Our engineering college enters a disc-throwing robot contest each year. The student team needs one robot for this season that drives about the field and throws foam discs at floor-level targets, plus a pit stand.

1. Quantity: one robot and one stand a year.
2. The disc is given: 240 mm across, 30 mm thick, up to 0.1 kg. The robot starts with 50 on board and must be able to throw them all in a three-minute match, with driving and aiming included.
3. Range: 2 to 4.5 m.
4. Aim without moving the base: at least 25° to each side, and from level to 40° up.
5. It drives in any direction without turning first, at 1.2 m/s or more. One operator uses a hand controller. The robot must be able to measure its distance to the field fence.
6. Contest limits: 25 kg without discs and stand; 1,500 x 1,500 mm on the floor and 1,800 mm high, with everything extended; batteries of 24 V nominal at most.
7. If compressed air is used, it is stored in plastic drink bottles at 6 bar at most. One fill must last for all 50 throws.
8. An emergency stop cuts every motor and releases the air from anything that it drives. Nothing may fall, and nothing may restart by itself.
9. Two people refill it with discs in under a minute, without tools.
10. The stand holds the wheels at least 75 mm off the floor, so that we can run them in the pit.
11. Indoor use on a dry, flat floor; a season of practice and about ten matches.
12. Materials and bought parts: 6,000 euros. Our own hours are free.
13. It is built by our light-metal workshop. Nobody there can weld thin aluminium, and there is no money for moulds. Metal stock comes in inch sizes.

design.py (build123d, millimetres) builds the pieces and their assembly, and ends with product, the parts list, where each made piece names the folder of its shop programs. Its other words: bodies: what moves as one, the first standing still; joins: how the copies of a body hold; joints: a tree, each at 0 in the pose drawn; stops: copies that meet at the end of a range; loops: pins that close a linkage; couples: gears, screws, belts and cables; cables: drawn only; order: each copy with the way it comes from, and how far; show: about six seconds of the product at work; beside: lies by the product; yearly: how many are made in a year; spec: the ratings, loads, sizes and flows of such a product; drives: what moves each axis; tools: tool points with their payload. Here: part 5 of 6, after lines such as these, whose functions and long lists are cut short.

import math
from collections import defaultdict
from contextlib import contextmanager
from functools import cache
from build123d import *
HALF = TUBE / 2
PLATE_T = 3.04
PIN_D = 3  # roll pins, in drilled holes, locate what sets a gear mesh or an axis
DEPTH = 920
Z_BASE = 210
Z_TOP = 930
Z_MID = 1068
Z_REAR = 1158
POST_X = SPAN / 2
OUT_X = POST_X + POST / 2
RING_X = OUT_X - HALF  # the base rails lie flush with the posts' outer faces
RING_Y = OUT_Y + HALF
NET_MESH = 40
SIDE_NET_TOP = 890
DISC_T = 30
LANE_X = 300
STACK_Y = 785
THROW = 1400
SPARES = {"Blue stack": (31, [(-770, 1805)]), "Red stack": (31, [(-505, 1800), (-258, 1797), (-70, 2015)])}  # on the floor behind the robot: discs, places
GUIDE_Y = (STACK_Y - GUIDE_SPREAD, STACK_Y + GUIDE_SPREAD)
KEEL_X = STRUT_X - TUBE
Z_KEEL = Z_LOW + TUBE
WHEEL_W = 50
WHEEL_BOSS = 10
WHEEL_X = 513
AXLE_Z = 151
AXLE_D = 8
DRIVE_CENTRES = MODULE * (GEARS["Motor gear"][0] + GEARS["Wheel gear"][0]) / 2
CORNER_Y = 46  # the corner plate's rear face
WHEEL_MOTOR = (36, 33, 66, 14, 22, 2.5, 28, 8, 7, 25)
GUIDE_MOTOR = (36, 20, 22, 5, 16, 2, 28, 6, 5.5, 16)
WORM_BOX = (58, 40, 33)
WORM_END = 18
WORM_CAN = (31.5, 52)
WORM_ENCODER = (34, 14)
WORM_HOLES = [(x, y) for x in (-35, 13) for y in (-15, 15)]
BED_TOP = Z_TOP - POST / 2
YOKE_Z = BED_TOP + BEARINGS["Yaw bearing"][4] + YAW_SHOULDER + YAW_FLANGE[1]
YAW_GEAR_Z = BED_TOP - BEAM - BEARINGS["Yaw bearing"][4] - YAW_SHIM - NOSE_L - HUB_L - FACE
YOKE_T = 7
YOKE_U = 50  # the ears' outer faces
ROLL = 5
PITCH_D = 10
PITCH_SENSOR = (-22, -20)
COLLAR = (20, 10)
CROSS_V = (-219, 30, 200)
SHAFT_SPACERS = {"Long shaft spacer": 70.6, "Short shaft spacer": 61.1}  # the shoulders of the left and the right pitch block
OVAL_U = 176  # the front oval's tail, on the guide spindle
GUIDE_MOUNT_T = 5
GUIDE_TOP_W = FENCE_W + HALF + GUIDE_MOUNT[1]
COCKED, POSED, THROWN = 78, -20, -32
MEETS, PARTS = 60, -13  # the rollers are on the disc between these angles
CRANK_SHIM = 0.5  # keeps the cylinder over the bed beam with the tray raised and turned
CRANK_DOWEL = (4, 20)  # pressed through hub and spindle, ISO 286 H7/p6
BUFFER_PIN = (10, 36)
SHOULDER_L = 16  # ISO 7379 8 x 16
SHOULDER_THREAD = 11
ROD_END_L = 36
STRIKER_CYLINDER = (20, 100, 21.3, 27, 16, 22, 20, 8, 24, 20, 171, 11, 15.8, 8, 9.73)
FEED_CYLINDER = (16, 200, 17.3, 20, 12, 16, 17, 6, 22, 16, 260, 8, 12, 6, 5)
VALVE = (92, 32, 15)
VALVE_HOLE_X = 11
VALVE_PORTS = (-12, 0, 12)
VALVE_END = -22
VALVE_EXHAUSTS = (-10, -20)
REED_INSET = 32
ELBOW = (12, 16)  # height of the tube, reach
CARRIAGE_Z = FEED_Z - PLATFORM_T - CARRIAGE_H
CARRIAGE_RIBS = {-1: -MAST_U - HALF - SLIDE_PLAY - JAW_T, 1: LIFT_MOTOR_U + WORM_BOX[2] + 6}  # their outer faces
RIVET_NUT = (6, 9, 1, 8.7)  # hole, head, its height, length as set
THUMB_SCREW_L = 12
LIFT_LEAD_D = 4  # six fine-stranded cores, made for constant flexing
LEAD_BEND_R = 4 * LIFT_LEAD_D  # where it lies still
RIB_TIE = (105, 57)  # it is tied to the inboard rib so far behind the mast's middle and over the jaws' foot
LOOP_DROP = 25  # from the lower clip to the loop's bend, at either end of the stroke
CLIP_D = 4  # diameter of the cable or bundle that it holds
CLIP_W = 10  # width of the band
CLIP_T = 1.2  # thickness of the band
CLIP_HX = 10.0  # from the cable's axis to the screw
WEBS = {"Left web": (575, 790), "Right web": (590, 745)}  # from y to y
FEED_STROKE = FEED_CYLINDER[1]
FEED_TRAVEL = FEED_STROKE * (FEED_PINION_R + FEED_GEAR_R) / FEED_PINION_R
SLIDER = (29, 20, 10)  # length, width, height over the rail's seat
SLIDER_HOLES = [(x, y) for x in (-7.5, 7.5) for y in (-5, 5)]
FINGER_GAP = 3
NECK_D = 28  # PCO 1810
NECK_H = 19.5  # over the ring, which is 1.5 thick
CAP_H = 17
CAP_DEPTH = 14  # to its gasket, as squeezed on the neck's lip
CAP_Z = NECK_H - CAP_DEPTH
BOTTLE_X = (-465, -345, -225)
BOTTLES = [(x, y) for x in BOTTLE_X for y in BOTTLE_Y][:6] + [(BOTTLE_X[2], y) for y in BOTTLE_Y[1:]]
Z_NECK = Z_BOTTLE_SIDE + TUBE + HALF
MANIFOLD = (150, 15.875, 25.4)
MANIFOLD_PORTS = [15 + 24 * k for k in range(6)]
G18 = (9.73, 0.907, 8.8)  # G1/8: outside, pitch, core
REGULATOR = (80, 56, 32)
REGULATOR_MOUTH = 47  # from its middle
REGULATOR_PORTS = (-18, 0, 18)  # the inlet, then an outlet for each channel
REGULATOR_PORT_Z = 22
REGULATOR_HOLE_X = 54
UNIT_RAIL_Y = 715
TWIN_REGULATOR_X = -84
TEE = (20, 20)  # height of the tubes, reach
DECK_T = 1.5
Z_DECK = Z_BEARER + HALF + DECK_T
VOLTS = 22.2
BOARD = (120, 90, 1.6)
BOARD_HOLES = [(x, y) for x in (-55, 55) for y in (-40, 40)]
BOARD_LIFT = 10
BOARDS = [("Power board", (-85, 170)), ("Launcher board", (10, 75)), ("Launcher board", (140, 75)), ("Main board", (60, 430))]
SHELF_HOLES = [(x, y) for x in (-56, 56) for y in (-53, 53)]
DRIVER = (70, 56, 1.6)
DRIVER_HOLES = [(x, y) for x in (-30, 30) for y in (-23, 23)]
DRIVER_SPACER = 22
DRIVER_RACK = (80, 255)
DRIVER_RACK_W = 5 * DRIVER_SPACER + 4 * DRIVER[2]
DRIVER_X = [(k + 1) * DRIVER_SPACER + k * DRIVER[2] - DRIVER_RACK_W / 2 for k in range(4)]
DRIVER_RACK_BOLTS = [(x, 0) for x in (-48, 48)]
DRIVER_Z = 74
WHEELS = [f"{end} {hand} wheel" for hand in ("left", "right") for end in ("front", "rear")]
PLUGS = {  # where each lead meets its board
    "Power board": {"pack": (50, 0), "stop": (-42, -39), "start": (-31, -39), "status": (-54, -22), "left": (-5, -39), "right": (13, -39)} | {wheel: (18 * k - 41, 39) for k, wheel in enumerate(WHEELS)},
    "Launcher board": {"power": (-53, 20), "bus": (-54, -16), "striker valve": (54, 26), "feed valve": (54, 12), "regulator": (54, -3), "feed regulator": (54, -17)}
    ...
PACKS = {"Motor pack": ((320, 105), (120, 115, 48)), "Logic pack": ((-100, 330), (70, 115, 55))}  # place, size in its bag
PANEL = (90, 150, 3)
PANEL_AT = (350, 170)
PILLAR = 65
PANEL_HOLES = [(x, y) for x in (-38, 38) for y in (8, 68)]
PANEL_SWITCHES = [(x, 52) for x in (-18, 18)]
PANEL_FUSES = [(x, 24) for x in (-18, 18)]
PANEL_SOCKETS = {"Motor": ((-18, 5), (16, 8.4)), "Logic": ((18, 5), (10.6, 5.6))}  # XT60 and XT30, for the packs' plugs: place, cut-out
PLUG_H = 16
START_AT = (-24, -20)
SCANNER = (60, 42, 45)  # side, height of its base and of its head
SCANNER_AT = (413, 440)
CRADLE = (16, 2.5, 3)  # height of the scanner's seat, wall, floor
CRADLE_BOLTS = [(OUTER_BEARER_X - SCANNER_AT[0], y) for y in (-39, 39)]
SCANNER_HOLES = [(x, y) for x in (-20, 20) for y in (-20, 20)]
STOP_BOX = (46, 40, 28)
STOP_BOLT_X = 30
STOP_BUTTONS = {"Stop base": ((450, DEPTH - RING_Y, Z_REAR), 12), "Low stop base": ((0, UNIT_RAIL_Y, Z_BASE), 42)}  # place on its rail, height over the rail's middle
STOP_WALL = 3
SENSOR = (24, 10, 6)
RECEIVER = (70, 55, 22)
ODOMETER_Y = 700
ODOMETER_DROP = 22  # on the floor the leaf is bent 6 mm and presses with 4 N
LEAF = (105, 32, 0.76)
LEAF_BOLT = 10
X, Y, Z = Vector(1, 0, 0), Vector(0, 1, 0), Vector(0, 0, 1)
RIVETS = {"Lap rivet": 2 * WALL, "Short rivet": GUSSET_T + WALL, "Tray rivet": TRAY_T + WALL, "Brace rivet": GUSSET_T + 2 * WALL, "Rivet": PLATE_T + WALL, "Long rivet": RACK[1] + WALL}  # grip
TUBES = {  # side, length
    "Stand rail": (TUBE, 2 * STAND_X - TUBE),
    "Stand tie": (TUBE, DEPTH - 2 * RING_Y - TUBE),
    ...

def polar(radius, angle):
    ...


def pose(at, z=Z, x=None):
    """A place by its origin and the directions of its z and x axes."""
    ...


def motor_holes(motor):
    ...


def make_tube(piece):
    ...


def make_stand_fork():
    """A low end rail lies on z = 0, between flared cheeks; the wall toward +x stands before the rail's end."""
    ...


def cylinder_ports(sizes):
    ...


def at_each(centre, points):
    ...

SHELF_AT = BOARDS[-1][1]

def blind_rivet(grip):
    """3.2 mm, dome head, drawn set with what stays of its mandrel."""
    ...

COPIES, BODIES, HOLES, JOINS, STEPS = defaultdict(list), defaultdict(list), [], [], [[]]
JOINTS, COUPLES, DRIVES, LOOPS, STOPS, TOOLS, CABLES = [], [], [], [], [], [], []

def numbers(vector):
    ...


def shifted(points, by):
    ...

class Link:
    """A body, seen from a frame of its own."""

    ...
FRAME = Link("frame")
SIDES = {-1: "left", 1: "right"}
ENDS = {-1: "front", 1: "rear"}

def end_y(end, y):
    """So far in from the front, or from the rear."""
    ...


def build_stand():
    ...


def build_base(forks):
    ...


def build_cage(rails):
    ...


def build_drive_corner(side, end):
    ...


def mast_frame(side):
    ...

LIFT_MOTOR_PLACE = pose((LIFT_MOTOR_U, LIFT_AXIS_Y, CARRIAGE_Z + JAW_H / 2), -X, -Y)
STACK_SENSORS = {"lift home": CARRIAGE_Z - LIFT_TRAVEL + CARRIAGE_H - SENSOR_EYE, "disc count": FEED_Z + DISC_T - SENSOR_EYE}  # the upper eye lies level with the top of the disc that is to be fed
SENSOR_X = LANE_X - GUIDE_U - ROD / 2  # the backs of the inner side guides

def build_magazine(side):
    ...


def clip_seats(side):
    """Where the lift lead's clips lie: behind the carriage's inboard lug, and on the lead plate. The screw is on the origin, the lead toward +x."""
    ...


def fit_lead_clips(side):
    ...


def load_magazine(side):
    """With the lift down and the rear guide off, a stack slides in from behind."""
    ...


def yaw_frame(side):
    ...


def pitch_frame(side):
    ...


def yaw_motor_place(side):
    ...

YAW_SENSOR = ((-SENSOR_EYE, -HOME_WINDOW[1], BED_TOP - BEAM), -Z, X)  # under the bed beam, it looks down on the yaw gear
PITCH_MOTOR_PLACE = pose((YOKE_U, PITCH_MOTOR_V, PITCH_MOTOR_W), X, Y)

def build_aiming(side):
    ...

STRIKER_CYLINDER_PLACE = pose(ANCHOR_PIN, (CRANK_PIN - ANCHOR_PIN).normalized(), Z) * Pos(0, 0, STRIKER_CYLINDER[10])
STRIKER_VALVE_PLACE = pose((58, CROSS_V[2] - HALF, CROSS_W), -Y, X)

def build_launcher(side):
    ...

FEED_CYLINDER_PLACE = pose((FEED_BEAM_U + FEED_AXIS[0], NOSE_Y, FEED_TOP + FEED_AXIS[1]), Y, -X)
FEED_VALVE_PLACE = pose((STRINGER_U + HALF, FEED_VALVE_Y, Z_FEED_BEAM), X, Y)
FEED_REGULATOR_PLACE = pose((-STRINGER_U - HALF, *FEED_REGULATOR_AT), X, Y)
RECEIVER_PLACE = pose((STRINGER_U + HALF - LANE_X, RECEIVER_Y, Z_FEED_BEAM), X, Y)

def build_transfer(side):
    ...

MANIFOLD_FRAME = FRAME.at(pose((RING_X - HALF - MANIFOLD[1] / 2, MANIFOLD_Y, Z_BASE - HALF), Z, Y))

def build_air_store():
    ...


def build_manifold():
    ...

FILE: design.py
def odometer_frame(side):
    leaf = FRAME.at(pose((side * KEEL_X, ODOMETER_Y, Z_KEEL - HALF - LEAF[2]), Z, -side * X))
    bracket = leaf.at(Pos(LEAF[0], 0, 0) * Rot(0, 0, 90 * (side > 0)))
    return leaf, bracket, bracket.at(pose((LEAF[1] / 2 + 1, 0, -ODOMETER_DROP), X, Y))


TWIN_REGULATOR_FRAME = FRAME.at(pose((TWIN_REGULATOR_X, UNIT_RAIL_Y, Z_BASE + HALF), Z, -X))


def stop_frames(piece):
    """Of a stop button's base, and of the button on it."""
    at, top = STOP_BUTTONS[piece]
    base = FRAME.at(Pos(Vector(at) - Y * HALF))
    return base, base.at(Pos(0, -STOP_BOX[1] / 2, top))


def board_floor(piece):
    return Z_DECK + (PILLAR + DECK_T) * (piece == "Main board")


def on_pillars(piece, centre, holes, thick):
    plate = FRAME.at(Pos(*centre, Z_DECK + PILLAR))
    plate.drive_in("Pillar", [(x, y, -PILLAR) for x, y in holes], Z, 30)
    plate.screws([(x, y, -PILLAR - DECK_T) for x, y in holes], -Z, 8)
    name = plate.put(piece, Location())
    plate.screws([(x, y, thick) for x, y in holes], Z, 8)
    return plate, name


def build_deck():
    TWIN_REGULATOR_FRAME.put("Twin regulator", Location())
    TWIN_REGULATOR_FRAME.bolts_on_tube([(x, 0, 2) for x in (-REGULATOR_HOLE_X, REGULATOR_HOLE_X)], Z, 2)
    _, shelf = on_pillars("Shelf", SHELF_AT, SHELF_HOLES, DECK_T)
    for piece, centre in BOARDS:
        supports = FRAME.drive_in("Board support", [(x, y, board_floor(piece)) for x, y in at_each(centre, BOARD_HOLES)], Z, 20)
        board = FRAME.put(piece, Pos(*centre, board_floor(piece) + BOARD_LIFT), Z, 20)
        JOINS.extend([support, other, "snap"] for support in supports for other in (shelf if piece == "Main board" else "Deck-1", board))
    rack, rods = FRAME.at(Pos(*DRIVER_RACK, Z_DECK)), [(y, DRIVER_Z + z) for y, z in DRIVER_HOLES]
    with rack.group("wheel drivers", Z, 80):
        rack.put("Driver rack", Location())
        with rack.group("driver stack", Z, 70):
            for x in DRIVER_X:
                rack.put("Wheel driver", pose((x, 0, DRIVER_Z), X, Y), X, 20)
                if x == DRIVER_X[0]:
                    rack.drive_in("End standoff", [(x, *rod) for rod in rods], -X, 20)
                rack.drive_in("Driver standoff", [(x + DRIVER[2], *rod) for rod in rods], X, 20)
        for side in SIDES:
            rack.screws([(side * (DRIVER_RACK_W / 2 + 3), *rod) for rod in rods], side * X, 8)
    for x, y in DRIVER_RACK_BOLTS:
        rack.bolts([(x, y, 3)], Z, 3 + DECK_T)
    for piece, ((x, y), _) in PACKS.items():
        strap = FRAME.wind(piece + " strap", Pos(x, y, Z_DECK), "tie", FRAME.put(piece, Pos(x, y, Z_DECK)))  # it closes by hook and loop
        JOINS.append([strap, "Deck-1", "glue"])  # its sticky back, under the deck
    panel, plate = on_pillars("Switch panel", PANEL_AT, PANEL_HOLES, PANEL[2])
    for piece, places in (("Rocker switch", PANEL_SWITCHES), ("Fuse holder", PANEL_FUSES)):
        JOINS.extend([name, plate, "snap"] for name in panel.drive_in(piece, [(x, y, PANEL[2]) for x, y in places], Z, 30))
    JOINS.append([panel.put("Start button", Pos(*START_AT, PANEL[2]), Z, 30), plate, "snap"])
    for rail, (at, _) in PANEL_SOCKETS.items():
        JOINS.append([socket := panel.put(f"{rail} socket", Pos(*at, PANEL[2]), Z, 30), plate, "snap"])
        JOINS.append([panel.put(f"{rail} plug", Pos(*at, PANEL[2]), Z, 20), socket, "press"])  # its sprung contacts grip
    cradle, (seat, _, floor) = FRAME.at(Pos(*SCANNER_AT, Z_DECK)), CRADLE
    with cradle.group("range finder", Z, 60):
        cradle.put("Scanner cradle", Location())
        cradle.put("Range finder", Pos(0, 0, seat))
        cradle.screws([(x, y, seat - floor) for x, y in SCANNER_HOLES], -Z, 8)
    cradle.bolts_on_tube([(x, y, floor) for x, y in CRADLE_BOLTS], Z, floor + DECK_T)


def build_fittings():
    for piece in STOP_BUTTONS:
        base, button = stop_frames(piece)
        with base.group(f"button on {piece.lower()}", Z, 60):
            base.put(piece, Location())
            button.step([button.add("Stop switch"), button.add("Stop head")], Z, 40)
            button.put("Stop nut", Pos(0, 0, -STOP_WALL - 4), -Z, 40)
        base.bolts_on_tube([(STOP_BOLT_X, -STOP_WALL, 0)], -Y, STOP_WALL)
    radio = FRAME.at(RECEIVER_PLACE)
    radio.put("Receiver", Location(), Z, 30)
    radio.bolts_on_tube([(x, 0, 2) for x in (-VALVE_HOLE_X, VALVE_HOLE_X)], Z, 2)
    for side, hand in SIDES.items():
        leaf, bracket, encoder = odometer_frame(side)
        wheel = encoder.also(f"{hand} measuring wheel")
        with leaf.group(wheel.body, -Z, 40):
            leaf.put("Leaf", Location())
            bracket.put("Encoder bracket", Location(), -Z)
            bracket.bolts([(0, y, -3) for y in (-LEAF_BOLT, LEAF_BOLT)], -Z, 3 + LEAF[2])
            encoder.step([encoder.add("Encoder"), wheel.add("Encoder shaft")], -Z, 50)
            encoder.screws([(x, 0, 3) for x in (-8, 8)], Z, 8)
            wheel.put("Measuring wheel", Pos(0, 0, 6.5), Z, 30)
            wheel.set_screw((0, 0, 6.5 + 2.6), X, 1.5, 3, 4)
        leaf.bolts_on_tube([(0, y, 0) for y in (-LEAF_BOLT, LEAF_BOLT)], -Z, LEAF[2])
        wheel.joint(wheel.body, "hinge", "frame", (0, 0, 0), Z)


def hang_nets(rails):
    """With its lower ties opened, the front net folds up and frees the packs and the switch panel."""
    foot = Z_BASE + HALF
    nets = {"front": FRAME.wind("Front net", pose((0, -HALF - 0.2, (foot + BED_TOP) / 2), -Y, X))}
    for side, hand in SIDES.items():
        nets[hand] = FRAME.wind("Side net", pose((side * (OUT_X - 2), DEPTH / 2, (foot + SIDE_NET_TOP) / 2), side * X, Y))

    def tie(piece, at, x, y, tube, *held):
        name = FRAME.wind(piece, pose(at, x.cross(y), x), "tie", rails[tube])
        JOINS.extend([name, nets[net], "sew"] for net in held)

    for side, hand in SIDES.items():
        for meshes in (3.5, 8.5, 14.5):
            tie("Post tie", (side * POST_X, 0, foot + meshes * NET_MESH), -side * X, Y, (hand, "front"), "front", hand)
            tie("Post tie", (side * POST_X, DEPTH, foot + meshes * NET_MESH), -side * X, -Y, (hand, "rear"), hand)
        for meshes in (3, 9):
            tie("Post tie", (side * meshes * NET_MESH, 0, Z_TOP), Y, -Z, "top", "front")
            tie("Rail tie", (side * meshes * NET_MESH, RING_Y, Z_BASE), Y, Z, "front", "front")
        for meshes in (-6, 3):
            tie("Rail tie", (side * RING_X, DEPTH / 2 + meshes * NET_MESH, Z_BASE), -side * X, Z, hand, hand)


def build():
    rails = build_base(build_stand())
    build_manifold()
    build_cage(rails)
    for side in SIDES:
        for end in ENDS:
            build_drive_corner(side, end)
    build_deck()
    for side in SIDES:
        build_aiming(side)
    for side in SIDES:
        build_launcher(side)
        build_magazine(side)
        build_transfer(side)
    build_air_store()
    build_fittings()
    for side in SIDES:
        fit_lead_clips(side)
        load_magazine(side)
    hang_nets(rails)
    return [FRAME.put(piece, Pos(x, y)) for piece, (_, places) in SPARES.items() for x, y in places]


SPARE_STACKS = build()


# ======================================================================== Wires and air tubes
# They are tied to the nearest tube every 150 mm, and on both sides of each slack loop; the cable ties are left off
RED, BLACK, BLUE, YELLOW, GREY, WHITE, VIOLET = "#c8201c rubber", "black rubber", "#2f7fe0 rubber", "#e6b422 rubber", "#9a9a9a rubber", "#ececec rubber", "#c3b8ee rubber"
POLES = {1: RED, -1: BLACK}
AIR_TUBE = 6
REST_PORT, WORK_PORT = 0, 2  # of a valve: a striker works with air in its tail, a feed cylinder with air in its nose
HANGING_Z = 700  # the launchers' leads sag to here, which leaves slack for all of yaw and pitch


def lead(d, finish, *stations):
    """From one terminal to another. A station is a link's pin, or a point on the frame."""
    pins = [s if isinstance(s, tuple) and isinstance(s[0], str) else FRAME.pin(s) for s in stations]
    through = []
    for k, (body, at, way) in enumerate(pins):
        if way is None:
            way = (at - pins[k - 1][1]).normalized() + (pins[k + 1][1] - at).normalized()
        through.append([body, [round(v, 2) for v in at], [round(v, 3) + 0.0 for v in way.normalized() * (-1 if k == len(pins) - 1 else 1)]])
    CABLES.append({"d": d, "finish": finish, "through": through})


def beside(points, lane, pitch=3.2):
    """The same way for one more lead of a bundle."""
    return [Vector(point) + Vector(lane % 3 - 1, lane // 3 - 1, lane % 3 + lane // 3 - 2) * pitch for point in points]

def plug(board, name, pole=0):
    piece, centre = BOARDS[board]
    x, y = PLUGS[piece][name]
    return FRAME.at(Pos(*centre, board_floor(piece) + BOARD_LIFT + BOARD[2])).pin((x + 2.5 * pole, y, 0), Z)


def terminal(driver, name, pole=0):
    x, _ = PLUGS["Wheel driver"][name]
    return FRAME.at(Pos(*DRIVER_RACK, Z_DECK) * pose((DRIVER_X[driver], 0, DRIVER_Z), X, Y)).pin((x + 2.5 * pole, DRIVER[1] / 2 - 2, DRIVER[2] + 3), Y)


def above(pin, rise, dx=0, dy=0):
    return pin[1] + Vector(dx, dy, rise)


def arch(d, finish, start, end, top):
    """Over the deck, from one upright plug to another."""
    middle = (start[1] + end[1]) / 2
    lead(d, finish, start, (middle.X, middle.Y, top), end)


def sensor_lead(link, at, out, toward):
    return link.at(pose(at, out, toward)).pin((-SENSOR[1] / 2, 0, SENSOR[2] / 2), -X)


def worm_lead(drive):
    return drive.pin((WORM_END - WORM_BOX[0] - WORM_CAN[1] - WORM_ENCODER[1], 0, -WORM_BOX[2] / 2), -X)


def valve_port(valve, port):
    return valve.pin((VALVE_PORTS[port], -VALVE[1], VALVE[2] / 2), -Y)


def valve_lead(valve):
    return valve.pin((VALVE[0] - 32, 6 - VALVE[1], VALVE[2] / 2), -Y)


def regulator_port(unit, port):
    return unit.pin((REGULATOR_MOUTH, REGULATOR_PORTS[port], REGULATOR_PORT_Z), X)


def regulator_lead(unit, y=0):
    return unit.pin((-REGULATOR[0] / 2, y, REGULATOR_PORT_Z), -X)


def cylinder_ends(barrel, sizes):
    """For the nose and for the tail: the elbow's mouth and the reed switch's lead."""
    return [(barrel.pin((0, sizes[3] / 2 + ELBOW[0], z + way * ELBOW[1]), way * Z), barrel.pin((0, -sizes[2] / 2 - 3, z + way * REED_INSET + way * 10), way * Z))
            for z, way in zip(cylinder_ports(sizes), (-1, 1))]


POWER, MAIN, LAUNCHER = 0, 3, {-1: 1, 1: 2}  # places in BOARDS


def wire_supply():
    panel = FRAME.at(Pos(*PANEL_AT, Z_DECK + PILLAR + PANEL[2] - 17))
    (motor_x, motor_y), motor_size = PACKS["Motor pack"]
    (logic_x, logic_y), logic_size = PACKS["Logic pack"]
    motor = {pole: FRAME.pin((motor_x - 35 + 5 * pole, motor_y + motor_size[1] / 2, Z_DECK + 22), Y) for pole in POLES}
    logic = {pole: FRAME.pin((logic_x + logic_size[0] / 2, logic_y + 30 + 5 * pole, Z_DECK + 28), X) for pole in POLES}

    def tab(place, side):
        return panel.pin((place[0] + 3.5 * side, place[1], 0), -Z)

    def poles(rail, pole):
        """A pole on top of a pack's plug, and the same under its socket."""
        (x, y), (length, _) = PANEL_SOCKETS[rail]
        return panel.pin((x + pole * length / 4, y, 17 + PLUG_H), Z), panel.pin((x + pole * length / 4, y, 0), -Z)

    for pole, colour in POLES.items():
        lead(4.5, colour, motor[pole], (283 + 5 * pole, 186 + 3 * pole, 250), (296 + 4 * pole, 182 + 4 * pole, 305), poles("Motor", pole)[0])
        lead(2, colour, logic[pole], *beside([(60, 345, 228), (250, 300, 222), (385, 268, 228), (410, 200, 262), (398, 178, 308)], 4 + pole, 1.2), poles("Logic", pole)[0])
    for rail, d, fuse, switch in zip(PANEL_SOCKETS, (4.5, 2), PANEL_FUSES, PANEL_SWITCHES):
        for start, end in ((poles(rail, 1)[1], tab(fuse, -1)), (tab(fuse, 1), tab(switch, 1))):
            lead(d, RED, start, (start[1] + end[1]) / 2 - Z * 16, end)
    lead(4.5, RED, tab(PANEL_SWITCHES[0], -1), (305, 218, 228), (215, 196, 245), (50, 178, 268), plug(POWER, "pack", 1.44))
    lead(4.5, BLACK, poles("Motor", -1)[1], (305, 204, 222), (210, 186, 240), (45, 168, 274), plug(POWER, "pack", -1.44))
    lead(2, RED, tab(PANEL_SWITCHES[1], -1), (350, 255, 226), (230, 320, 240), (75, 352, 305), (22, 420, 330), plug(MAIN, "pack", 1))
    lead(2, BLACK, poles("Logic", -1)[1], (358, 205, 222), (344, 255, 222), (226, 316, 238), (71, 349, 303), (18, 417, 330), plug(MAIN, "pack", -1))
    for pole, colour in POLES.items():
        button = panel.pin((START_AT[0] + 2.5 * pole, START_AT[1], 5), -Z)
        lead(1.5, colour, button, *beside([(308, 150, 257), (230, 152, 262), (60, 140, 285), (-90, 132, 268)], 4 + pole, 0.8), plug(POWER, "start", pole / 2))
    start, end = plug(POWER, "status"), plug(MAIN, "status")
    lead(2.5, GREY, start, above(start, 60, 5, 50), (-110, 270, 290), above(end, 65, -25, -30), end)
    for pole, colour in POLES.items():
        for side, hand in SIDES.items():
            arch(2.5, colour, plug(POWER, hand, pole), plug(LAUNCHER[side], "power", pole), 262 + 14 * side + 2 * pole)
    high, low = ({pole: stop_frames(piece)[1].pin((3 * pole, 0, -28), -Z) for pole in POLES} for piece in STOP_BUTTONS)
    post = [(490, 893, 1095), (524, 897, 1020), (530, 900, 900), (530, 900, 400), (526, 890, 290), (490, 800, 232), (470, 600, 226), (300, 560, 222)]
    deck = [(-30, 520, 235), (-45, 300, 262), (-105, 175, 280)]
    lead(1.5, BLACK, high[-1], *beside(post + deck, 3, 1), plug(POWER, "stop", -0.5))
    lead(1.5, RED, high[1], *beside(post, 5, 1), (70, 610, 232), (38, 655, 228), (16, 678, 208), low[1])
    lead(1.5, RED, low[-1], (-14, 676, 208), (-30, 652, 228), *beside(deck, 5, 1), plug(POWER, "stop", 0.5))
    for side, hand in SIDES.items():
        start, end = plug(MAIN, f"{hand} bus"), plug(LAUNCHER[side], "bus")
        lead(3, GREY, start, above(start, 70, -15, -65), above(end, 80, 5, 80), end)


def wire_base():
    ways = {
        "front left wheel": [(-425, 215, 172), (-300, 190, 172), (-255, 95, 180), (-205, 62, 235), (-120, 110, 275), (-20, 245, 315)],
        "rear left wheel": [(-450, 660, 175), (-440, 580, 225), (-300, 500, 240), (-110, 420, 295), (10, 325, 315)],
        "front right wheel": [(455, 225, 180), (445, 285, 235), (330, 305, 258), (180, 290, 305)],
        "rear right wheel": [(450, 660, 175), (445, 580, 235), (320, 540, 255), (170, 440, 290), (135, 330, 315)],
    }
    for k, wheel in enumerate(WHEELS):
        side, end = 1 if "right" in wheel else -1, 1 if "rear" in wheel else -1
        back = FRAME.at(Pos(side * (WHEEL_X - DRIVE_CENTRES), end_y(end, CORNER_Y + sum(WHEEL_MOTOR[1:4])), AXLE_Z))
        for pole, colour in POLES.items():
            arch(2.5, colour, plug(POWER, wheel, pole), terminal(k, "power", -pole), 300 + 6 * k + 2 * pole)
            lead(2.5, colour, back.pin((5 * pole, 0, 0), -end * Y), *beside(ways[wheel], 4 + pole, 1.3), terminal(k, "motor", pole))
        socket = plug(MAIN, f"{wheel} encoder")
        lead(2.5, YELLOW, back.pin((0, 0, -7), -end * Y), *beside(ways[wheel][:-1 - (end > 0)], 1), *([(-35, 290, 280)] if k == 0 else []), above(socket, 62, 50 * side, 30 * end), socket)
        arch(3, BLUE, plug(MAIN, wheel), terminal(k, "signal"), 325 + 5 * k)
    for side, hand in SIDES.items():
        encoder, socket = odometer_frame(side)[2], plug(MAIN, f"{hand} odometer")
        lead(2.5, GREY, encoder.pin((0, 0, -22), -Z), encoder.pin((-30, 0, -45)), (side * 240, 640, 150), (side * 215, 570, 228), above(socket, 50, 40 * side, 45), socket)
    scanner, socket = FRAME.at(Pos(*SCANNER_AT, Z_DECK)), plug(MAIN, "scanner")
    lead(4, GREY, scanner.pin((-SCANNER[0] / 2, 0, CRADLE[0] + 14), -X), (300, 420, 222), (200, 415, 262), above(socket, 42, 35, -5), socket)
    radio, socket = FRAME.at(RECEIVER_PLACE), plug(MAIN, "radio")
    lead(2.5, RED, radio.pin((0, -RECEIVER[1] - HALF - 1, 11), -Y), (-163, 690, 1084), (-158, 815, 1068), (-156, 838, 1000), (-150, 815, 380), (-110, 600, 260), above(socket, 60, -20, 50), socket)


def wire_launcher(side):
    board, lane, pitch, yaw = LAUNCHER[side], side * LANE_X, pitch_frame(side), yaw_frame(side)
    bed, barrel, valve = yaw.also("frame"), pitch.at(STRIKER_CYLINDER_PLACE, f"{SIDES[side]} barrel"), pitch.at(STRIKER_VALVE_PLACE)
    bundle = {-1: [(-105, 130, 760), (-112, 26, 620), (-112, 24, 380), (-80, 30, 290)],
              1: [(512, 130, 820), (522, 45, 770), (526, 24, 680), (526, 24, 340), (516, 26, 270), (460, 26, 240), (300, 26, 236)]}[side]

    def down(d, finish, name, lane_number, *stations):
        socket = plug(board, name)
        lead(d, finish, *stations, *beside(bundle, lane_number), above(socket, 55, 35 * side, -10), socket)

    def edge(k):
        """The leads of the tray leave it side by side, and stay behind the bed beam at any yaw and pitch."""
        return [pitch.pin((170, 160 + 3 * k, -48), -Z), (lane + 195, 340 + 3 * k, HANGING_Z)]

    down(4, BLACK, "yaw", 0, worm_lead(bed.at(yaw_motor_place(side))), (lane + 204, 205, 815) if side < 0 else (lane + 175, 160, 885))
    down(2, YELLOW, "yaw home", 1, sensor_lead(bed, *YAW_SENSOR), (lane - 56, 200, 891), (lane - 56, 150, 860), (lane + 140, 165, 815))
    for d, finish, name, k, y, start in (
        (3.5, BLACK, "pitch", 2, -2.8, [worm_lead(pitch.at(PITCH_MOTOR_PLACE, yaw.body)), yaw.pin((5, -190, 955)), yaw.pin((-12, -150, 950)), yaw.pin((-4, -45, 962))]),
        (1.5, RED, "pitch home", 3, -2, [sensor_lead(pitch.also(yaw.body).at(pose((YOKE_U, 0, 0), X, Y)), (*PITCH_SENSOR, PLATE_T), Z, -Y), yaw.pin((52, -20, 992)), yaw.pin((20, -18, 975))]),
    ):
        x = -1.5 if name == "pitch" else 3
        down(d, finish, name, k, *start, yaw.pin((x, y, YOKE_Z + YOKE_T + 1), -Z), bed.pin((x, y, YAW_GEAR_Z - 5), -Z), (lane + 50, 195 - 2 * k, HANGING_Z))
    motor_top = GUIDE_TOP_W + GUIDE_MOUNT_T + sum(GUIDE_MOTOR[1:4])
    down(4, BLACK, "guide", 4, pitch.pin((OVAL_U, CROSS_V[1] + GUIDE_MOTOR[0] / 2, motor_top - 10), Y), pitch.pin((190, 70, 112)), pitch.pin((198, 100, 55)), pitch.pin((192, 138, 5)), *edge(0))
    down(2.5, BLACK, "striker valve", 5, valve_lead(valve), pitch.pin((135, 182, -40)), pitch.pin((165, 175, -26)), *edge(3))
    for k, (name, (mouth, reed)) in enumerate(zip(("striker out", "striker in"), cylinder_ends(barrel, STRIKER_CYLINDER))):
        down(1.5, BLACK, name, 6 + k, reed, pitch.pin((-5 + 10 * k, 84 + 8 * k, -16)), pitch.pin((155, 158 + 3 * k, -14)), *edge(1 + k))
        loop = ([(-60, 112, -38), (-5, 152, -54), (34, 174, -58)], [(-52, 122, -50), (-5, 136, -54), (56, 150, -60)])[k]
        lead(AIR_TUBE, WHITE, mouth, *map(pitch.pin, loop), valve_port(valve, REST_PORT if k == 0 else WORK_PORT))
    rise = {-1: [(-158, 700, 275), (-150, 600, 470), (-270, 300, 720)], 1: [(-148, 680, 270), (-60, 590, 430), (260, 310, 660)]}[side]
    lead(AIR_TUBE, VIOLET, regulator_port(TWIN_REGULATOR_FRAME, 1 + (side > 0)), *rise, bed.pin((0, 2, YAW_GEAR_Z - 15), Z), yaw.pin((0, 2, YOKE_Z + YOKE_T), Z),
         pitch.pin((6, 40, -22), Y), pitch.pin((30, 105, -36)), pitch.pin((52, 160, -50)), valve_port(valve, 1))
    socket = plug(board, "regulator")
    lead(3, GREY, regulator_lead(TWIN_REGULATOR_FRAME, 14 + 6 * side), (-31 - side, 676, 250), (-40 - 3 * side, 560, 250), (-40 - 3 * side, 370, 275), *([(150, 330, 262), (185, 220, 262)] if side > 0 else [(0, 200, 270)]), above(socket, 60, 0, 70), socket)


def half_turn(link, start, way, end):
    """The pins of a half circle that leaves start that way."""
    across = (end - start) / 2
    ahead = way * across.length
    return [Link(link.body).pin(start + across * (1 - c) + ahead * s, across * s + ahead * c) for c, s in (polar(1, angle) for angle in range(0, 181, 45))]


def lift_lead(side, drop):
    """From the motor to where the lead runs down beside the guides, at drop."""
    lift = mast_frame(side).also(f"{SIDES[side]} lift")
    _, motor, _ = worm_lead(lift.at(LIFT_MOTOR_PLACE))
    tie = lift.point((CARRIAGE_RIBS[-side] - side * LIFT_LEAD_D / 2, RIB_TIE[0], CARRIAGE_Z + RIB_TIE[1]))
    moving, fixed = clips = [seat.point((CLIP_HX, 0, CLIP_T + CLIP_D / 2)) for seat in clip_seats(side)]
    over_moving, over_fixed = shifted(clips, Z * CLIP_W / 2)
    along_rib = [*half_turn(lift, motor, Y, Vector(tie.X, motor.Y, tie.Z)), (lift.body, tie, -Y)]
    into_clip = half_turn(lift, over_moving + Y * 2 * LEAD_BEND_R, Z, over_moving)[2:]
    # Between its two clips it hangs free in a U, outside the stack; that bend is tied to nothing, and rolls half as far as the lift moves
    start, end = (Vector(clip.X, clip.Y, fixed.Z - LOOP_DROP) for clip in clips)
    loop = [(lift.body, moving, -Z), *half_turn(FRAME, start, -Z, end), FRAME.pin(fixed, Z)]
    return along_rib + into_clip + loop + half_turn(FRAME, over_fixed, Z, Vector(*drop, over_fixed.Z))


def wire_magazine(side):
    board, lane = LAUNCHER[side], FRAME.at(Pos(side * LANE_X, 0, 0))
    inner = side * (SENSOR_X - 16)  # the leads come down beside the inner guides
    floor = {-1: [(-140, 690, 310), (-110, 560, 232), (-45, 370, 230), (-5, 200, 250)], 1: [(148, 680, 245), (155, 560, 232), (160, 350, 230), (165, 200, 250)]}[side]

    def home(d, finish, name, lane_number, *stations):
        socket = plug(board, name)
        lead(d, finish, *stations, *beside(floor, lane_number), above(socket, 60, 0, 40), socket)

    home(LIFT_LEAD_D, BLACK, "lift", 0, *lift_lead(side, (inner, GUIDE_Y[0])), (inner, 750, 390))
    for k, (name, z) in enumerate(STACK_SENSORS.items()):
        drop = [FRAME.pin((side * (SENSOR_X - 6), 796, z - 70), -Z), FRAME.pin((side * (SENSOR_X - 10), 796, 390), -Z)] if k else [(inner, 775, 268)]
        home(2, YELLOW, name, 1 + k, sensor_lead(FRAME, (side * SENSOR_X, STACK_Y, z), side * X, Z), *drop)
    valve, unit = lane.at(FEED_VALVE_PLACE), lane.at(FEED_REGULATOR_PLACE)

    def behind(k):
        return [FRAME.pin((inner + side * 2 * k, 826 + 4 * k, 1040), -Z), (inner + side * 2 * k, 812 + 3 * k, 400)]

    def across(k, start, end):
        """Behind the rear top rail, where neither the gears nor the fingers go."""
        return [lane.pin((u, DEPTH + 14 + 2 * k, Z_REAR - 3 * k), end * X) for u in (start * 95, end * 95)]

    home(2.5, VIOLET, "feed valve", 3, valve_lead(valve), *([lane.pin((122, 850, 1124)), lane.pin((116, 915, 1138)), *across(0, 1, -1), lane.pin((-140, 915, 1125))] if side > 0 else []), *behind(0))
    along = [lane.pin((-132, 915, 1132), Y), *across(0, -1, 1), lane.pin((142, 915, 1125))] if side < 0 else [lane.pin((-138, 780, 1110))]
    home(3, GREY, "feed regulator", 6, regulator_lead(unit), lane.pin((-116, 569, 1123), -X), lane.pin((-136, 600, 1125), Y), *along, *behind(3))
    for k, (name, (mouth, reed)) in enumerate(zip(("feed out", "feed in"), cylinder_ends(lane.at(FEED_CYLINDER_PLACE), FEED_CYLINDER))):
        over = [lane.pin((45, 490 - 40 * k, 1182)), lane.pin((108 + 3 * k, 560, 1181), Y), lane.pin((108 + 3 * k, 900 if side > 0 else 800, 1181), Y)]
        down = [lane.pin((110 + 3 * k, 936, 1178)), *across(1 + k, 1, -1), lane.pin((-143 - 2 * k, 915, 1122))] if side > 0 else [lane.pin((142 + 2 * k, 834, 1180))]
        home(1.5, VIOLET, name, 4 + k, reed, *over, *down, *behind(1 + k))
        loop = ([(40, 540, 1212), (108, 600, 1208), (152, 700, 1172), (152, 742, 1118)], [(32, 410, 1232), (105, 540, 1232), (156, 680, 1176), (155, 716, 1114)])[k]
        lead(AIR_TUBE, WHITE, mouth, *map(lane.pin, loop), valve_port(valve, WORK_PORT if k == 0 else REST_PORT))
    lead(AIR_TUBE, WHITE, regulator_port(unit, 1), lane.pin((-100, 895, 1134), Y), lane.pin((-60, DEPTH + 14, 1146), X), lane.pin((55, DEPTH + 14, 1146), X), lane.pin((95, 895, 1130), -Y), lane.pin((112, 780, 1104)), valve_port(valve, 1))


def pipe_air_store():
    def mouth(bottle, end):
        return FRAME.pin((bottle[0], bottle[1] + end * TEE[1], Z_NECK + CAP_Z + CAP_H + TEE[0]), end * Y)

    def port(k):
        return MANIFOLD_FRAME.pin((MANIFOLD_PORTS[k + 1], 0, MANIFOLD[2] + 16), Z)

    chain = BOTTLES[:3] + BOTTLES[5:2:-1] + BOTTLES[6:]
    for a, b in zip(chain, chain[1:]):
        end = -1 if a[0] == BOTTLE_X[1] else 1
        start, finish = mouth(a, end), mouth(b, end if a[0] != b[0] else -end)
        turn = [((a[0] + b[0]) / 2, end * (max(end * a[1], end * b[1]) + 65), start[1].Z + 20)] * (a[0] != b[0])
        lead(AIR_TUBE, WHITE, start, *turn, finish)
    lead(AIR_TUBE, WHITE, mouth(chain[-1], 1), (-205, 420, 480), (-130, 560, 290), (100, 600, 240), (420, 600, 265), (512, 684, 315), port(0))
    lead(AIR_TUBE, WHITE, port(1), (500, 690, 345), (400, 590, 285), (120, 620, 250), (60, 750, 238), (-120, 775, 238), (-156, 752, 238), regulator_port(TWIN_REGULATOR_FRAME, 0))
    for k, side in enumerate(SIDES):
        lane = FRAME.at(Pos(side * LANE_X, 0, 0))
        y, z = DEPTH + 14 + 7 * k, Z_MID - 16
        post = [FRAME.pin((535 - 7 * k, DEPTH + 13, height), Z) for height in (480, 1000)]  # up the right rear post, then along the rear mid rail
        rail = [FRAME.pin((470, y, z), -X), lane.pin((-50, y, z), -X)]
        lead(AIR_TUBE, WHITE, port(2 + k), (518 - 7 * k, 860, 350), *post, *rail, lane.pin((-88, y, 1080)), lane.pin((-98, 900, 1100), -Y), regulator_port(lane.at(FEED_REGULATOR_PLACE), 0))


wire_supply()
wire_base()
for side in SIDES:
    wire_launcher(side)
    wire_magazine(side)
pipe_air_store()


# ======================================================================== The list of pieces
def made(piece, material, finish):
    return {piece: {"folder": piece.lower().replace(" ", "_"), "material": material, "finish": finish}}


def thread(male, d, pitch, start, end):
    return {"male": male, "d": d, "pitch": pitch, "from": numbers(start), "to": numbers(end)}


def tapped(points, d, deep):
    return [thread(False, d, {3: 0.5, 4: 0.7}[d], (x, y, 0), (x, y, deep)) for x, y in points]


def bought(piece, name, material, finish, grams, threads=(), **more):
    return {piece: {"bought": name, "material": material, "finish": finish, "grams": grams, **({"threads": list(threads)} if threads else {}), **more}}


def cylinder_unit(piece, sizes, name, grams, pitch, port_pitch, fitting, nose=()):
    top, stand, length = sizes[3] / 2, sizes[8], sizes[9]
    ports = [thread(False, sizes[14], port_pitch, (0, top, z), (0, top - 5.5, z)) for z in cylinder_ports(sizes)]
    return (bought(piece, name, "stainless steel 304 and aluminium", "aluminium", grams[0], [*nose, *ports])
            | bought(piece + " rod", name, "stainless steel", "chrome", grams[1], [thread(True, sizes[7], pitch, (0, 0, stand), (0, 0, stand + length))])
            | bought(piece + " elbow", f"{fitting} for 6 mm tube, 10 bar", "brass", "black plastic", grams[2], [thread(True, sizes[14], port_pitch, (0, 0, 0), (0, 0, -4.5))])
            | bought(piece + " switch", f"reed switch 24 V 40 mA with snap clip for a {sizes[0]} mm cylinder", "PA6", "black plastic", 4, flexible=True))  # only its clip is springy


def worm_unit(piece, name):
    return (bought(piece, name, "zinc alloy", "zinc steel", 375, tapped(WORM_HOLES, 4, -6)) | bought(piece + " shaft", name, "steel", "steel", 18)
            | bought(piece + " encoder", name, "ABS", "white plastic", 10))


def planetary_unit(piece, sizes, name, grams):
    return bought(piece, name, "steel", "black paint", grams[0], tapped(motor_holes(sizes), 3, -7)) | bought(piece + " shaft", name, "steel C45", "steel", grams[1])


STUD = [thread(True, G18[0], G18[1], (0, 0, 0), (0, 0, -4.5))]
PIECES = {}
for piece in TUBES:
    PIECES |= made(piece, "aluminium 6063-T6", "aluminium")
for material, finish, pieces in (
    ("aluminium 5052-H32", "aluminium", ("Corner gusset", "Tee gusset", "Cross plate", "Splice plate", "Corner plate", "Motor plate", "Pitch plate", "Platform", "Bed hanger", "Sensor plate", "Lead plate", "Gate plate", "Knee plate", "Head plate", "Backing strip")),
    ("aluminium 6061-T6", "aluminium", ("Axle housing", "Yaw block", "Yoke", "Pitch block", "Striker block", "Anchor", "Guide spindle", "Yaw gear", "Finger", "Manifold", "Bed plug", "Motor block")),
    ("aluminium 7075-T6", "aluminium", ("Yaw spindle", "Striker arm", "Crank", "Sector", "Gear core")),
    ("steel C45", "steel", ("Axle", "Pinion")),
    ("alloy steel 42CrMo4", "steel", ("Striker spindle",)),  # bar as sold, quenched and tempered
    ("stainless spring steel 301", "stainless steel", ("Leaf",)),
    ("acetal (POM)", "#1743c9 plastic", ("Motor gear", "Wheel gear")),  # blue acetal
    ("acetal (POM)", "white plastic", ("Lift pinion", "Rack", "Feed pinion", "Feed gear", "Feed rack", "Pusher rack", "Arm roller")),
    ("phenolic laminate", "#e8cf3a plastic", ("Arm strip", "Front strip")),  # phenolic strip
    ("ABS", "#d9b36c plastic", ("Shelf",)),
    ("ABS", "black plastic", tuple(WEBS)),
    ("ABS", "#38383b plastic", ("Tray",)),
    ("ABS", "#f0e024 plastic", ("Switch panel",)),
    ("PC", "clear", ("Deck", "Disc clamp")),
    ("MDF", "#9a7444 MDF", ("Ladder", "Neck plate")),
    ("PA12", "#ece4cf plastic", ("Front oval", "Rear oval")),
    ("PA12", "white plastic", ("Arm root", "Arm pad", "Eccentric", "Guide mount", "Carriage", "Mast head", "Nose bracket", "Gear keeper", "Keeper cover", "Crosshead", "Pusher")),
    ("PA12", "white plastic", ("Driver rack", "Encoder bracket", "Scanner cradle", "Low stop base", "Stand fork")),
    ("PA12", "black plastic", ("Finger bar", "Disc stop", "Disc hanger", "Gear guard")),
    ("PA12", "#f0d020 plastic", ("Stop base",)),
    ("FR4", "#1e6b3a plastic", ("Power board", "Main board", "Launcher board", "Wheel driver")),
):
    for piece in pieces:
        PIECES |= made(piece, material, finish)
PIECES["Black front strip"] = PIECES["Front strip"] | {"finish": "black plastic"}
for piece in COPIES:
    kind, _, size = piece.rpartition(" ")
    if standard := {"Screw": "ISO4762", "Button screw": "ISO7380", "Set screw": "ISO4026", "Nut": "ISO10511", "Thin nut": "ISO4035", "Washer": "ISO7089"}.get(kind):
        PIECES[piece] = {"bought": f"{standard} {size}"}
for piece, number, grams in (("Axle bearing", "F608ZZ", 13), ("Pivot bearing", "F6800ZZ", 6), ("Yaw bearing", "F6803ZZ", 9), ("Striker bearing", "F6900ZZ", 11)):
    for ring, share in (("outer", 0.7), ("inner", 0.3)):
        PIECES |= bought(f"{piece} {ring}", f"flanged ball bearing {number}", "bearing steel", "steel", round(grams * share, 1))
for hand in ("Left", "Right"):
    wheel = f"mecanum wheel 100 mm, nine rollers, {hand.lower()}-hand, hub bore 8"
    PIECES |= bought(f"{hand} mecanum wheel", wheel, "steel and aluminium", "nickel", 250, [thread(False, 4, 0.7, (AXLE_D / 2, 0, (WHEEL_W + WHEEL_BOSS) / 2), (10, 0, (WHEEL_W + WHEEL_BOSS) / 2))])
    PIECES |= bought(f"{hand} mecanum rollers", wheel, "polyurethane", "#c9c6b4 plastic", 90)
for colour, finish in (("White", "white plastic"), ("Red", "#d8341c plastic")):
    PIECES |= bought(f"{colour} cap", "pressure cap PCO 1810 with gasket, G1/8 port, 8 bar", "PP", finish, 6,
                     [thread(False, NECK_D, 3.18, (0, 0, 0), (0, 0, CAP_DEPTH)), thread(False, G18[0], G18[1], (0, 0, CAP_H), (0, 0, CAP_DEPTH))])
for colour, finish in (("Blue", "#1f55d6 plastic"), ("Red", "#d9262b plastic")):
    PIECES |= bought(f"{colour} disc", "game disc 240 mm", "foam", finish, 60, prop=True)
    count = SPARES[f"{colour} stack"][0]
    PIECES |= bought(f"{colour} stack", f"{count} game discs 240 mm", "foam", finish, 60 * count, prop=True)
for piece, grip in RIVETS.items():
    length, grips, grams = (6, "1.5 to 3.5", 0.3) if grip < 3.5 else (8, "3.5 to 5", 0.35) if grip < 5 else (12, "7 to 9", 0.45)
    PIECES |= bought(piece, f"blind rivet 3.2 x {length}, dome, aluminium, grip {grips}", "aluminium AlMg3.5", "aluminium", grams, set=True)
for length in (8, 10, 16, 35):
    PIECES |= bought(f"Roll pin {length}", f"roll pin {PIN_D} x {length}", "spring steel", "black steel", round(0.035 * length, 1))
for rail, kind, grams in (("Motor", "XT60", 6), ("Logic", "XT30", 2)):
    PIECES |= bought(f"{rail} socket", f"snap-in panel socket {kind}, 2 poles", "PA6", "#e6b422 plastic", grams) | bought(f"{rail} plug", f"cable plug {kind}, 2 poles", "PA6", "#e6b422 plastic", grams)
for piece, size, grams in (
    ("Gear pin", "3.2 x 6 x 25", 1.4), ("Arm sleeve", "3.2 x 6 x 18", 1), ("Spacer 25", "4.2 x 8 x 25", 2.5), ("Spacer 30", "3.2 x 6 x 30", 1.6), ("Wheel spacer", "8.1 x 12 x 6", 1),
    ("Crank shim", f"10.1 x 12.5 x {CRANK_SHIM}", 0.06), ("Yaw shim", "17.1 x 19.5 x 2.5", 0.5), ("Rod end spacer", "8.1 x 11 x 3.9", 0.5), *[(piece, f"10.1 x 12 x {length}", 6) for piece, length in SHAFT_SPACERS.items()],
):
    PIECES |= bought(piece, f"aluminium spacer {size}", "aluminium", "aluminium", grams)

for entry in (
    planetary_unit("Wheel motor", WHEEL_MOTOR, "planetary gear motor 36 mm, 24 V, 60 W, 300 rpm, 1.3 N m, 3.3 V encoder", (400, 12)),
    planetary_unit("Guide motor", GUIDE_MOTOR, "planetary gear motor 36 mm, 24 V, 60 rpm, 0.6 N m, 3.3 V encoder", (190, 5)),
    worm_unit("Aiming motor", "worm gear motor 24 V 40 rpm, 2 N m, 58 x 40, shaft 8 mm, 3.3 V encoder"),
    worm_unit("Lift motor", "worm gear motor 24 V 40 rpm, 2 N m, 58 x 40, shaft 8 mm, 3.3 V encoder"),
    cylinder_unit("Striker cylinder", STRIKER_CYLINDER, "round air cylinder 20 x 100, magnetic piston, 188 N at 6 bar", (172, 85, 12), 1.25, G18[1], "compact one-touch elbow G1/8"),
    cylinder_unit("Feed cylinder", FEED_CYLINDER, "round air cylinder 16 x 200, adjustable end cushions, magnetic piston, 121 N at 6 bar", (115, 63, 7), 1, 0.8, "one-touch flow control elbow M5, meter-in,",
                  [thread(True, FEED_CYLINDER[5], 1.5, (0, 0, 0), (0, 0, FEED_CYLINDER[6]))]),
    bought("Nose nut", "cylinder nose nut M16 x 1.5", "steel", "zinc steel", 12, [thread(False, 16, 1.5, (0, 0, 0), (0, 0, 6))]),
    bought("Rod end", "piston rod eye M8 x 1.25, bore 8, spherical", "steel", "zinc steel", 36, [thread(False, 8, 1.25, (0, 0, -ROD_END_L), (0, 0, -ROD_END_L / 2))]),
    bought("Screw M3x50", "socket head screw M3 x 50, threaded to the head", "steel", "black steel", 3.3, [thread(True, 3, 0.5, (0, 0, 0), (0, 0, -50))]),
    bought("Shoulder screw", "socket shoulder bolt 8 x 16 with M6 thread", "steel", "black steel", 13, [thread(True, 6, 1, (0, 0, -SHOULDER_L), (0, 0, -SHOULDER_L - SHOULDER_THREAD))]),
    bought("Crank dowel", f"hardened dowel pin {CRANK_DOWEL[0]} p6 x {CRANK_DOWEL[1]}, steel", "hardened steel, 60 HRC", "ground steel", 1.97),
    {"Buffer pin": {"bought": f"ISO2338 {BUFFER_PIN[0]}x{BUFFER_PIN[1]}"}},
    bought("Buffer", "urethane buffer sleeve 10 x 34 x 13, 60 Shore A", "rubber", "black rubber", 13),
    bought("Arm post", "nylon spacer 3.2 x 7 x 25", "PA6", "white plastic", 0.9),
    bought("Large washer", "large washer ISO7093 M4, 12 x 1", "steel", "zinc steel", 0.8),
    bought("Lead clip", "nylon P-clip 4 mm, 10 wide, M4, black", "PA6", "black plastic", 0.55, flexible=True),
    bought("Grommet", "push-in rubber grommet for a 12 mm bore", "rubber", "black rubber", 0.7),
    bought("Pitch shaft", "ground hollow shaft 10 g6 x 6 x 288.7 with three flats", "hardened shaft steel", "ground steel", 112),
    bought("Collar", "shaft collar 10 x 20 x 10 with a bearing boss", "aluminium", "aluminium", 6, [thread(False, 4, 0.7, (PITCH_D / 2, 0, (COLLAR[1] + 1) / 2), (COLLAR[0] / 2, 0, (COLLAR[1] + 1) / 2))]),
    bought("Guide bush", "flanged plastic bush 6 x 8 x 12.7", "acetal (POM)", "black plastic", 0.6),
    bought("Front oval band", "endless flat belt 24 x 2 x 469", "rubber", "black rubber", 27),
    bought("Rear oval band", "endless flat belt 24 x 2 x 304", "rubber", "black rubber", 18),
    bought("Half disc", "game disc 240 mm, cut across", "foam", "#d9262b plastic", 25),
    bought("Rail", "profile rail and carriage miniature 9, standard, 595 long, 1.86 kN", "bearing steel", "ground steel", 226),
    bought("Slider", "profile rail and carriage miniature 9, standard, 595 long, 1.86 kN", "bearing steel", "ground steel", 16,
           [thread(False, 3, 0.5, (x, y, SLIDER[2]), (x, y, SLIDER[2] - 3.8)) for y, x in SLIDER_HOLES]),
    bought("Valve", "pneumatic solenoid valve 5/3, exhaust centre, two coils 24 V DC 1 W, 6 mm push-in ports", "aluminium", "#2a2a2c plastic", 85, [thread(False, 5, 0.8, (VALVE_END, y, VALVE[2] / 2), (VALVE_END + 5, y, VALVE[2] / 2)) for y in VALVE_EXHAUSTS]),
    bought("Throttle", "exhaust throttle M5 with silencer and lock nut", "brass", "brass", 4, [thread(True, 5, 0.8, (0, 0, 0), (0, 0, -4))]),
    bought("Regulator", "piezo pressure regulator, 0 to 10 bar for 0 to 5 V, 350 L/min, 24 V 0.8 W, 6 mm push-in ports", "aluminium", "black plastic", 210),
    bought("Twin regulator", "piezo pressure regulator, two channels, 0 to 10 bar for 0 to 5 V, 350 L/min, 24 V 0.8 W each, 6 mm push-in ports", "aluminium", "white plastic", 320),
    bought("Bottle", "soda bottle 1.5 L, PCO 1810", "PET", "#ecdde2 plastic", 48, [thread(True, NECK_D, 3.18, (0, 0, CAP_Z), (0, 0, NECK_H))]),
    bought("Neck washer", "foam washer 28 x 34 x 3.5", "foam", "#d8341c rubber", 0.2),
    bought("Burst band", "PVC tape 26 mm, two turns", "PVC", "#ee6f9c plastic", 2, flexible=True),
    bought("Cap tee", "push-in branch tee G1/8, 6 mm tube, 10 bar", "brass", "black plastic", 14, [thread(True, G18[0], G18[1], (0, 0, 0), (0, 0, -5))]),
    bought("Push-in fitting", "compact one-touch fitting G1/8 for 6 mm tube, 10 bar", "brass", "nickel", 8, STUD),
    bought("Relief valve", "relief valve G1/8, 6 bar", "brass", "brass", 18, STUD),
    bought("Gauge", "pressure gauge 26 mm, 0 to 10 bar, G1/8", "brass", "black paint", 25, STUD),
    bought("Fill coupling", "fill coupling with check valve G1/8", "brass", "nickel", 20, STUD),
    bought("Dump valve", "mini ball valve G1/8", "brass", "nickel", 25, STUD),
    bought("Motor pack", "lithium polymer battery 22.2 V 2.2 Ah 25C with protection, thermistor and balance lead, in a safety bag", "cells", "#1c1c1e rubber", 460),
    bought("Logic pack", "lithium polymer battery 11.1 V 2.2 Ah with protection, thermistor and balance lead, in a safety bag", "cells", "#1c1c1e rubber", 240),
    bought("Motor pack strap", "self-adhesive hook and loop strap 20 mm, 400 long", "fabric", "black rubber", 8, flexible=True),
    bought("Logic pack strap", "self-adhesive hook and loop strap 20 mm, 420 long", "fabric", "black rubber", 8, flexible=True),
    bought("Rocker switch", "rectangular rocker switch 32 x 25, cut-out 30.2 x 22.2, 2-pole, 48 A with both poles in parallel (30 A each)", "PA6", "black plastic", 14),
    bought("Start button", "snap-in push button 12 mm, momentary, 1 NO, 30 V 3 A", "PA6", "black plastic", 3),
    bought("Fuse holder", "snap-in holder with a blade fuse, 32 V", "PA6", "black plastic", 10),
    *[bought(piece, f"hexagon standoff M3 x {length}", "aluminium", "aluminium", grams, tapped([(0, 0)], 3, 10) + [thread(False, 3, 0.5, (0, 0, length), (0, 0, length - 10))])
      for piece, length, grams in (("Pillar", PILLAR, 4), ("End standoff", DRIVER_SPACER, 1.2))],
    bought("Driver standoff", f"hexagon standoff M3 x {DRIVER_SPACER} with a 6 mm stud", "aluminium", "aluminium", 1.5,
           [thread(True, 3, 0.5, (0, 0, 0), (0, 0, -6)), thread(False, 3, 0.5, (0, 0, DRIVER_SPACER), (0, 0, DRIVER_SPACER - 10))]),
    bought("Rivet nut", "blind rivet nut M4, flat head, sheet 0.5-3, steel", "zinc steel", "zinc steel", 1.4, [thread(False, 4, 0.7, (0, 0, -4), (0, 0, -RIVET_NUT[3]))], set=True),
    bought("Thumb screw", f"knurled thumb screw M4 x {THUMB_SCREW_L}, with collar, head 16 x 9.5", "stainless steel 303", "stainless steel", 8.7, [thread(True, 4, 0.7, (0, 0, 0), (0, 0, -THUMB_SCREW_L))]),
    bought("Board support", "snap-in board support 10 mm, for 4 mm holes", "PA6", "white plastic", 0.5),
    bought("Range finder", "scanning laser range finder 30 m, class 1, 12 V 8 W", "PC", "black plastic", 210, tapped(SCANNER_HOLES, 3, 6)),
    bought("Receiver", "radio receiver for the hand controller, 5 V 0.3 W", "ABS", "black plastic", 45),
    bought("Photo sensor", "reflective photo sensor 5 V 15 mA, range 25 mm, open collector", "PC", "black plastic", 3),
    bought("Encoder", "rotary encoder 22 mm, 1000 pulses, 3.3 V, shaft 4", "aluminium", "black paint", 25, tapped([(-8, 0), (8, 0)], 3, -6)),
    bought("Encoder shaft", "rotary encoder 22 mm, 1000 pulses, 3.3 V, shaft 4", "steel", "steel", 3),
    bought("Measuring wheel", "omni wheel 48 mm, bore 4", "PA6", "black plastic", 38, [thread(False, 3, 0.5, (2, 0, 2.6), (6, 0, 2.6))]),
    bought("Stop switch", "emergency stop switch, 16 mm hole, 30 mm mushroom, 1 NC, 30 V 3 A", "PA6", "black plastic", 10, [thread(True, 16, 1, (0, 0, -10), (0, 0, 0))]),
    bought("Stop head", "emergency stop switch, 16 mm hole, 30 mm mushroom, 1 NC, 30 V 3 A", "PA6", "red plastic", 6),
    bought("Stop nut", "panel nut M16 x 1", "PA6", "grey plastic", 1.5, [thread(False, 16, 1, (0, 0, 0), (0, 0, 4))]),
    bought("Blanking plug", "blanking plug for 6 mm one-touch fittings", "PBT", "blue plastic", 1),
    bought("Post tie", "hook and loop tie 4 mm, 150 long", "fabric", "white plastic", 0.2, flexible=True),
    bought("Rail tie", "hook and loop tie 4 mm, 130 long", "fabric", "white plastic", 0.2, flexible=True),
    bought("Front net", "knotted nylon net, 40 mm mesh, 1085 x 705", "fabric", "white plastic", 22, flexible=True),
    bought("Side net", "knotted nylon net, 40 mm mesh, 905 x 675", "fabric", "white plastic", 18, flexible=True),
):
    PIECES |= entry


def both(move):
    return {f"{hand} {joint}": value for hand in SIDES.values() for joint, value in move.items()}


def wheels(angle):
    return dict.fromkeys(WHEELS, angle)


def aim(outward, pitch):
    return {f"{hand} yaw": side * outward for side, hand in SIDES.items()} | both({"pitch": pitch})


def feed(stroke):
    return both({"feed rod": stroke, "disc.slide": stroke * FEED_TRAVEL / FEED_STROKE - FINGER_GAP})


LOADED = FEED_TRAVEL - FINGER_GAP
LEVEL, AIMED = aim(0, 0), aim(20, 30)
product = {
    "name": "Disc-throwing contest robot",
    "yearly": 1,
    "pieces": PIECES,
    "bodies": BODIES,
    "joins": JOINS,
    "joints": JOINTS,
    "stops": STOPS,
    "loops": LOOPS,
    "couples": COUPLES,
    "drives": DRIVES,
    "tools": TOOLS,
    # Motor supply: Motor pack, 22.2 V, its XT60 plug on the panel, 40 A fuse, rocker switch (both poles in parallel), Power board; 17 A running, 45 A for a second with all twelve motors at their limits.
    #   Wheel rail: a 40 A relay and four 10 A fuses. Wheel motors, 2.7 A running: one Wheel driver (two BTN8982) each, whose comparators limit it to 7.2 A (2.6 N m); a blue lead brings its signals.
    #   Launcher rail: a second relay and two 10 A fuses. Yaw, pitch, lift and guide motors, limited to 2 A: a DRV8871 each on that side's Launcher board, by one six-core lead with their encoder.
    #   Behind a 0.5 A resettable fuse on each Launcher board: striker and feed valve, 40 mA, a MOSFET for each coil; its channel of the Twin regulator and its feed Regulator, 35 mA each,
    #   with set points of 0 to 3 V (6 bar) out of the 3.3 V that the board can give.
    # Stop circuit, behind a 1.1 A resettable fuse: the closed contacts of the two Stop switches, in series, feed both relays' coils, 80 mA, and the Start button. That charges the rails through 10 ohms;
    #   within 4.7 V of the pack the relays close and hold themselves. Stop drops both rails: the worms hold, the wheels roll out, and each valve centres, shuts off its supply and vents
    #   both ends of its cylinder. Nothing restarts until the Start button is pressed. The grey status lead shows the Main board the stop and the wheel rail: on a stop it takes
    #   the drivers' enable away, and it refuses to run if a rail stays up. The Dump valve empties the store.
    # Launcher logic: 5 V, 0.5 A from each Launcher board's own converter; 3.3 V from it for the four encoders.
    # Logic rail: Logic pack, 11.1 V, its XT30 plug, 3 A fuse, rocker switch, Main board; 1.2 A. It feeds the Range finder, by a 5 V, 1 A converter the Receiver, and with 3.3 V
    #   the four wheel encoders (yellow leads) and the two measuring wheels' encoders (grey). The grey bus leads carry RS-485 to the Launcher boards, which end the line; the Main board biases it.
    # Air: 12 L at 6 bar in a chain of bottles, Manifold; the Twin regulator feeds the two strikers' valves, and a Regulator on each head its feed valve at 2 bar.
    #   A throw at 2.5 bar (6.6 m/s) takes 0.21 L of free air and its feed 0.25 L, so 50 throws leave 4.1 bar. The peaks of the air drives hold with a full store.
    "cables": CABLES,
    "order": STEPS[0],
    "beside": SPARE_STACKS,
    "show": [
        {"move": both({"striker": COCKED - POSED}) | LEVEL | wheels(540), "seconds": 0.8},
        {"move": feed(120) | LEVEL, "seconds": 0.6, "steady": True},
        {"move": feed(150) | both({"disc.turn": -ROLL}) | LEVEL, "seconds": 0.15, "steady": True},
        {"move": feed(FEED_STROKE) | LEVEL, "seconds": 0.3, "steady": True},
        {"move": both({"feed rod": 0}) | LEVEL, "seconds": 1},
        {"move": both({"guide": 60}) | AIMED | wheels(0), "seconds": 1.2},
        {"move": both({"striker": MEETS - POSED}) | AIMED, "seconds": 0.1, "steady": True},
        {"move": both({"striker": PARTS - POSED, "disc.slide": LOADED + 250}) | AIMED, "seconds": 0.25, "steady": True},
        {"move": both({"striker": THROWN - POSED, "disc.slide": THROW}) | AIMED, "seconds": 0.4, "steady": True},
        {"move": both({"lift": -5 * DISC_T, "guide": 0}) | AIMED | wheels(360), "seconds": 1.6},
    ],
    "spec": {
        "grams": 25500,  # my budget: the contest's limit of 25 kg, and 0.5 for the stand; without discs. The pieces add up to about 1.7 kg more, without cables
        "volts": VOLTS,
        "flows": [{"of": "air", "bar": 6, "in": numbers(MANIFOLD_FRAME.point((MANIFOLD_PORTS[1], 0, MANIFOLD[2] + 8))), "out": numbers(MANIFOLD_FRAME.point((MANIFOLD_PORTS[4], 0, MANIFOLD[2] + 8))), "bore": 3.5}],
    },
}


def copies(piece, shape):
    return [place * shape for place in COPIES[piece]]


if __name__ == "__main__":
    assembly = Compound(children=[
        *copies("Stand rail", make_tube("Stand rail")),  # Stand rail
        *copies("Stand post", make_tube("Stand post")),  # Stand post
        *copies("Lap rivet", blind_rivet(RIVETS["Lap rivet"])),  # Lap rivet
        *copies("Stand tie", make_tube("Stand tie")),  # Stand tie
        *copies("Stand fork", make_stand_fork()),  # Stand fork
        *copies("Low end rail", make_tube("Low end rail")),  # Low end rail
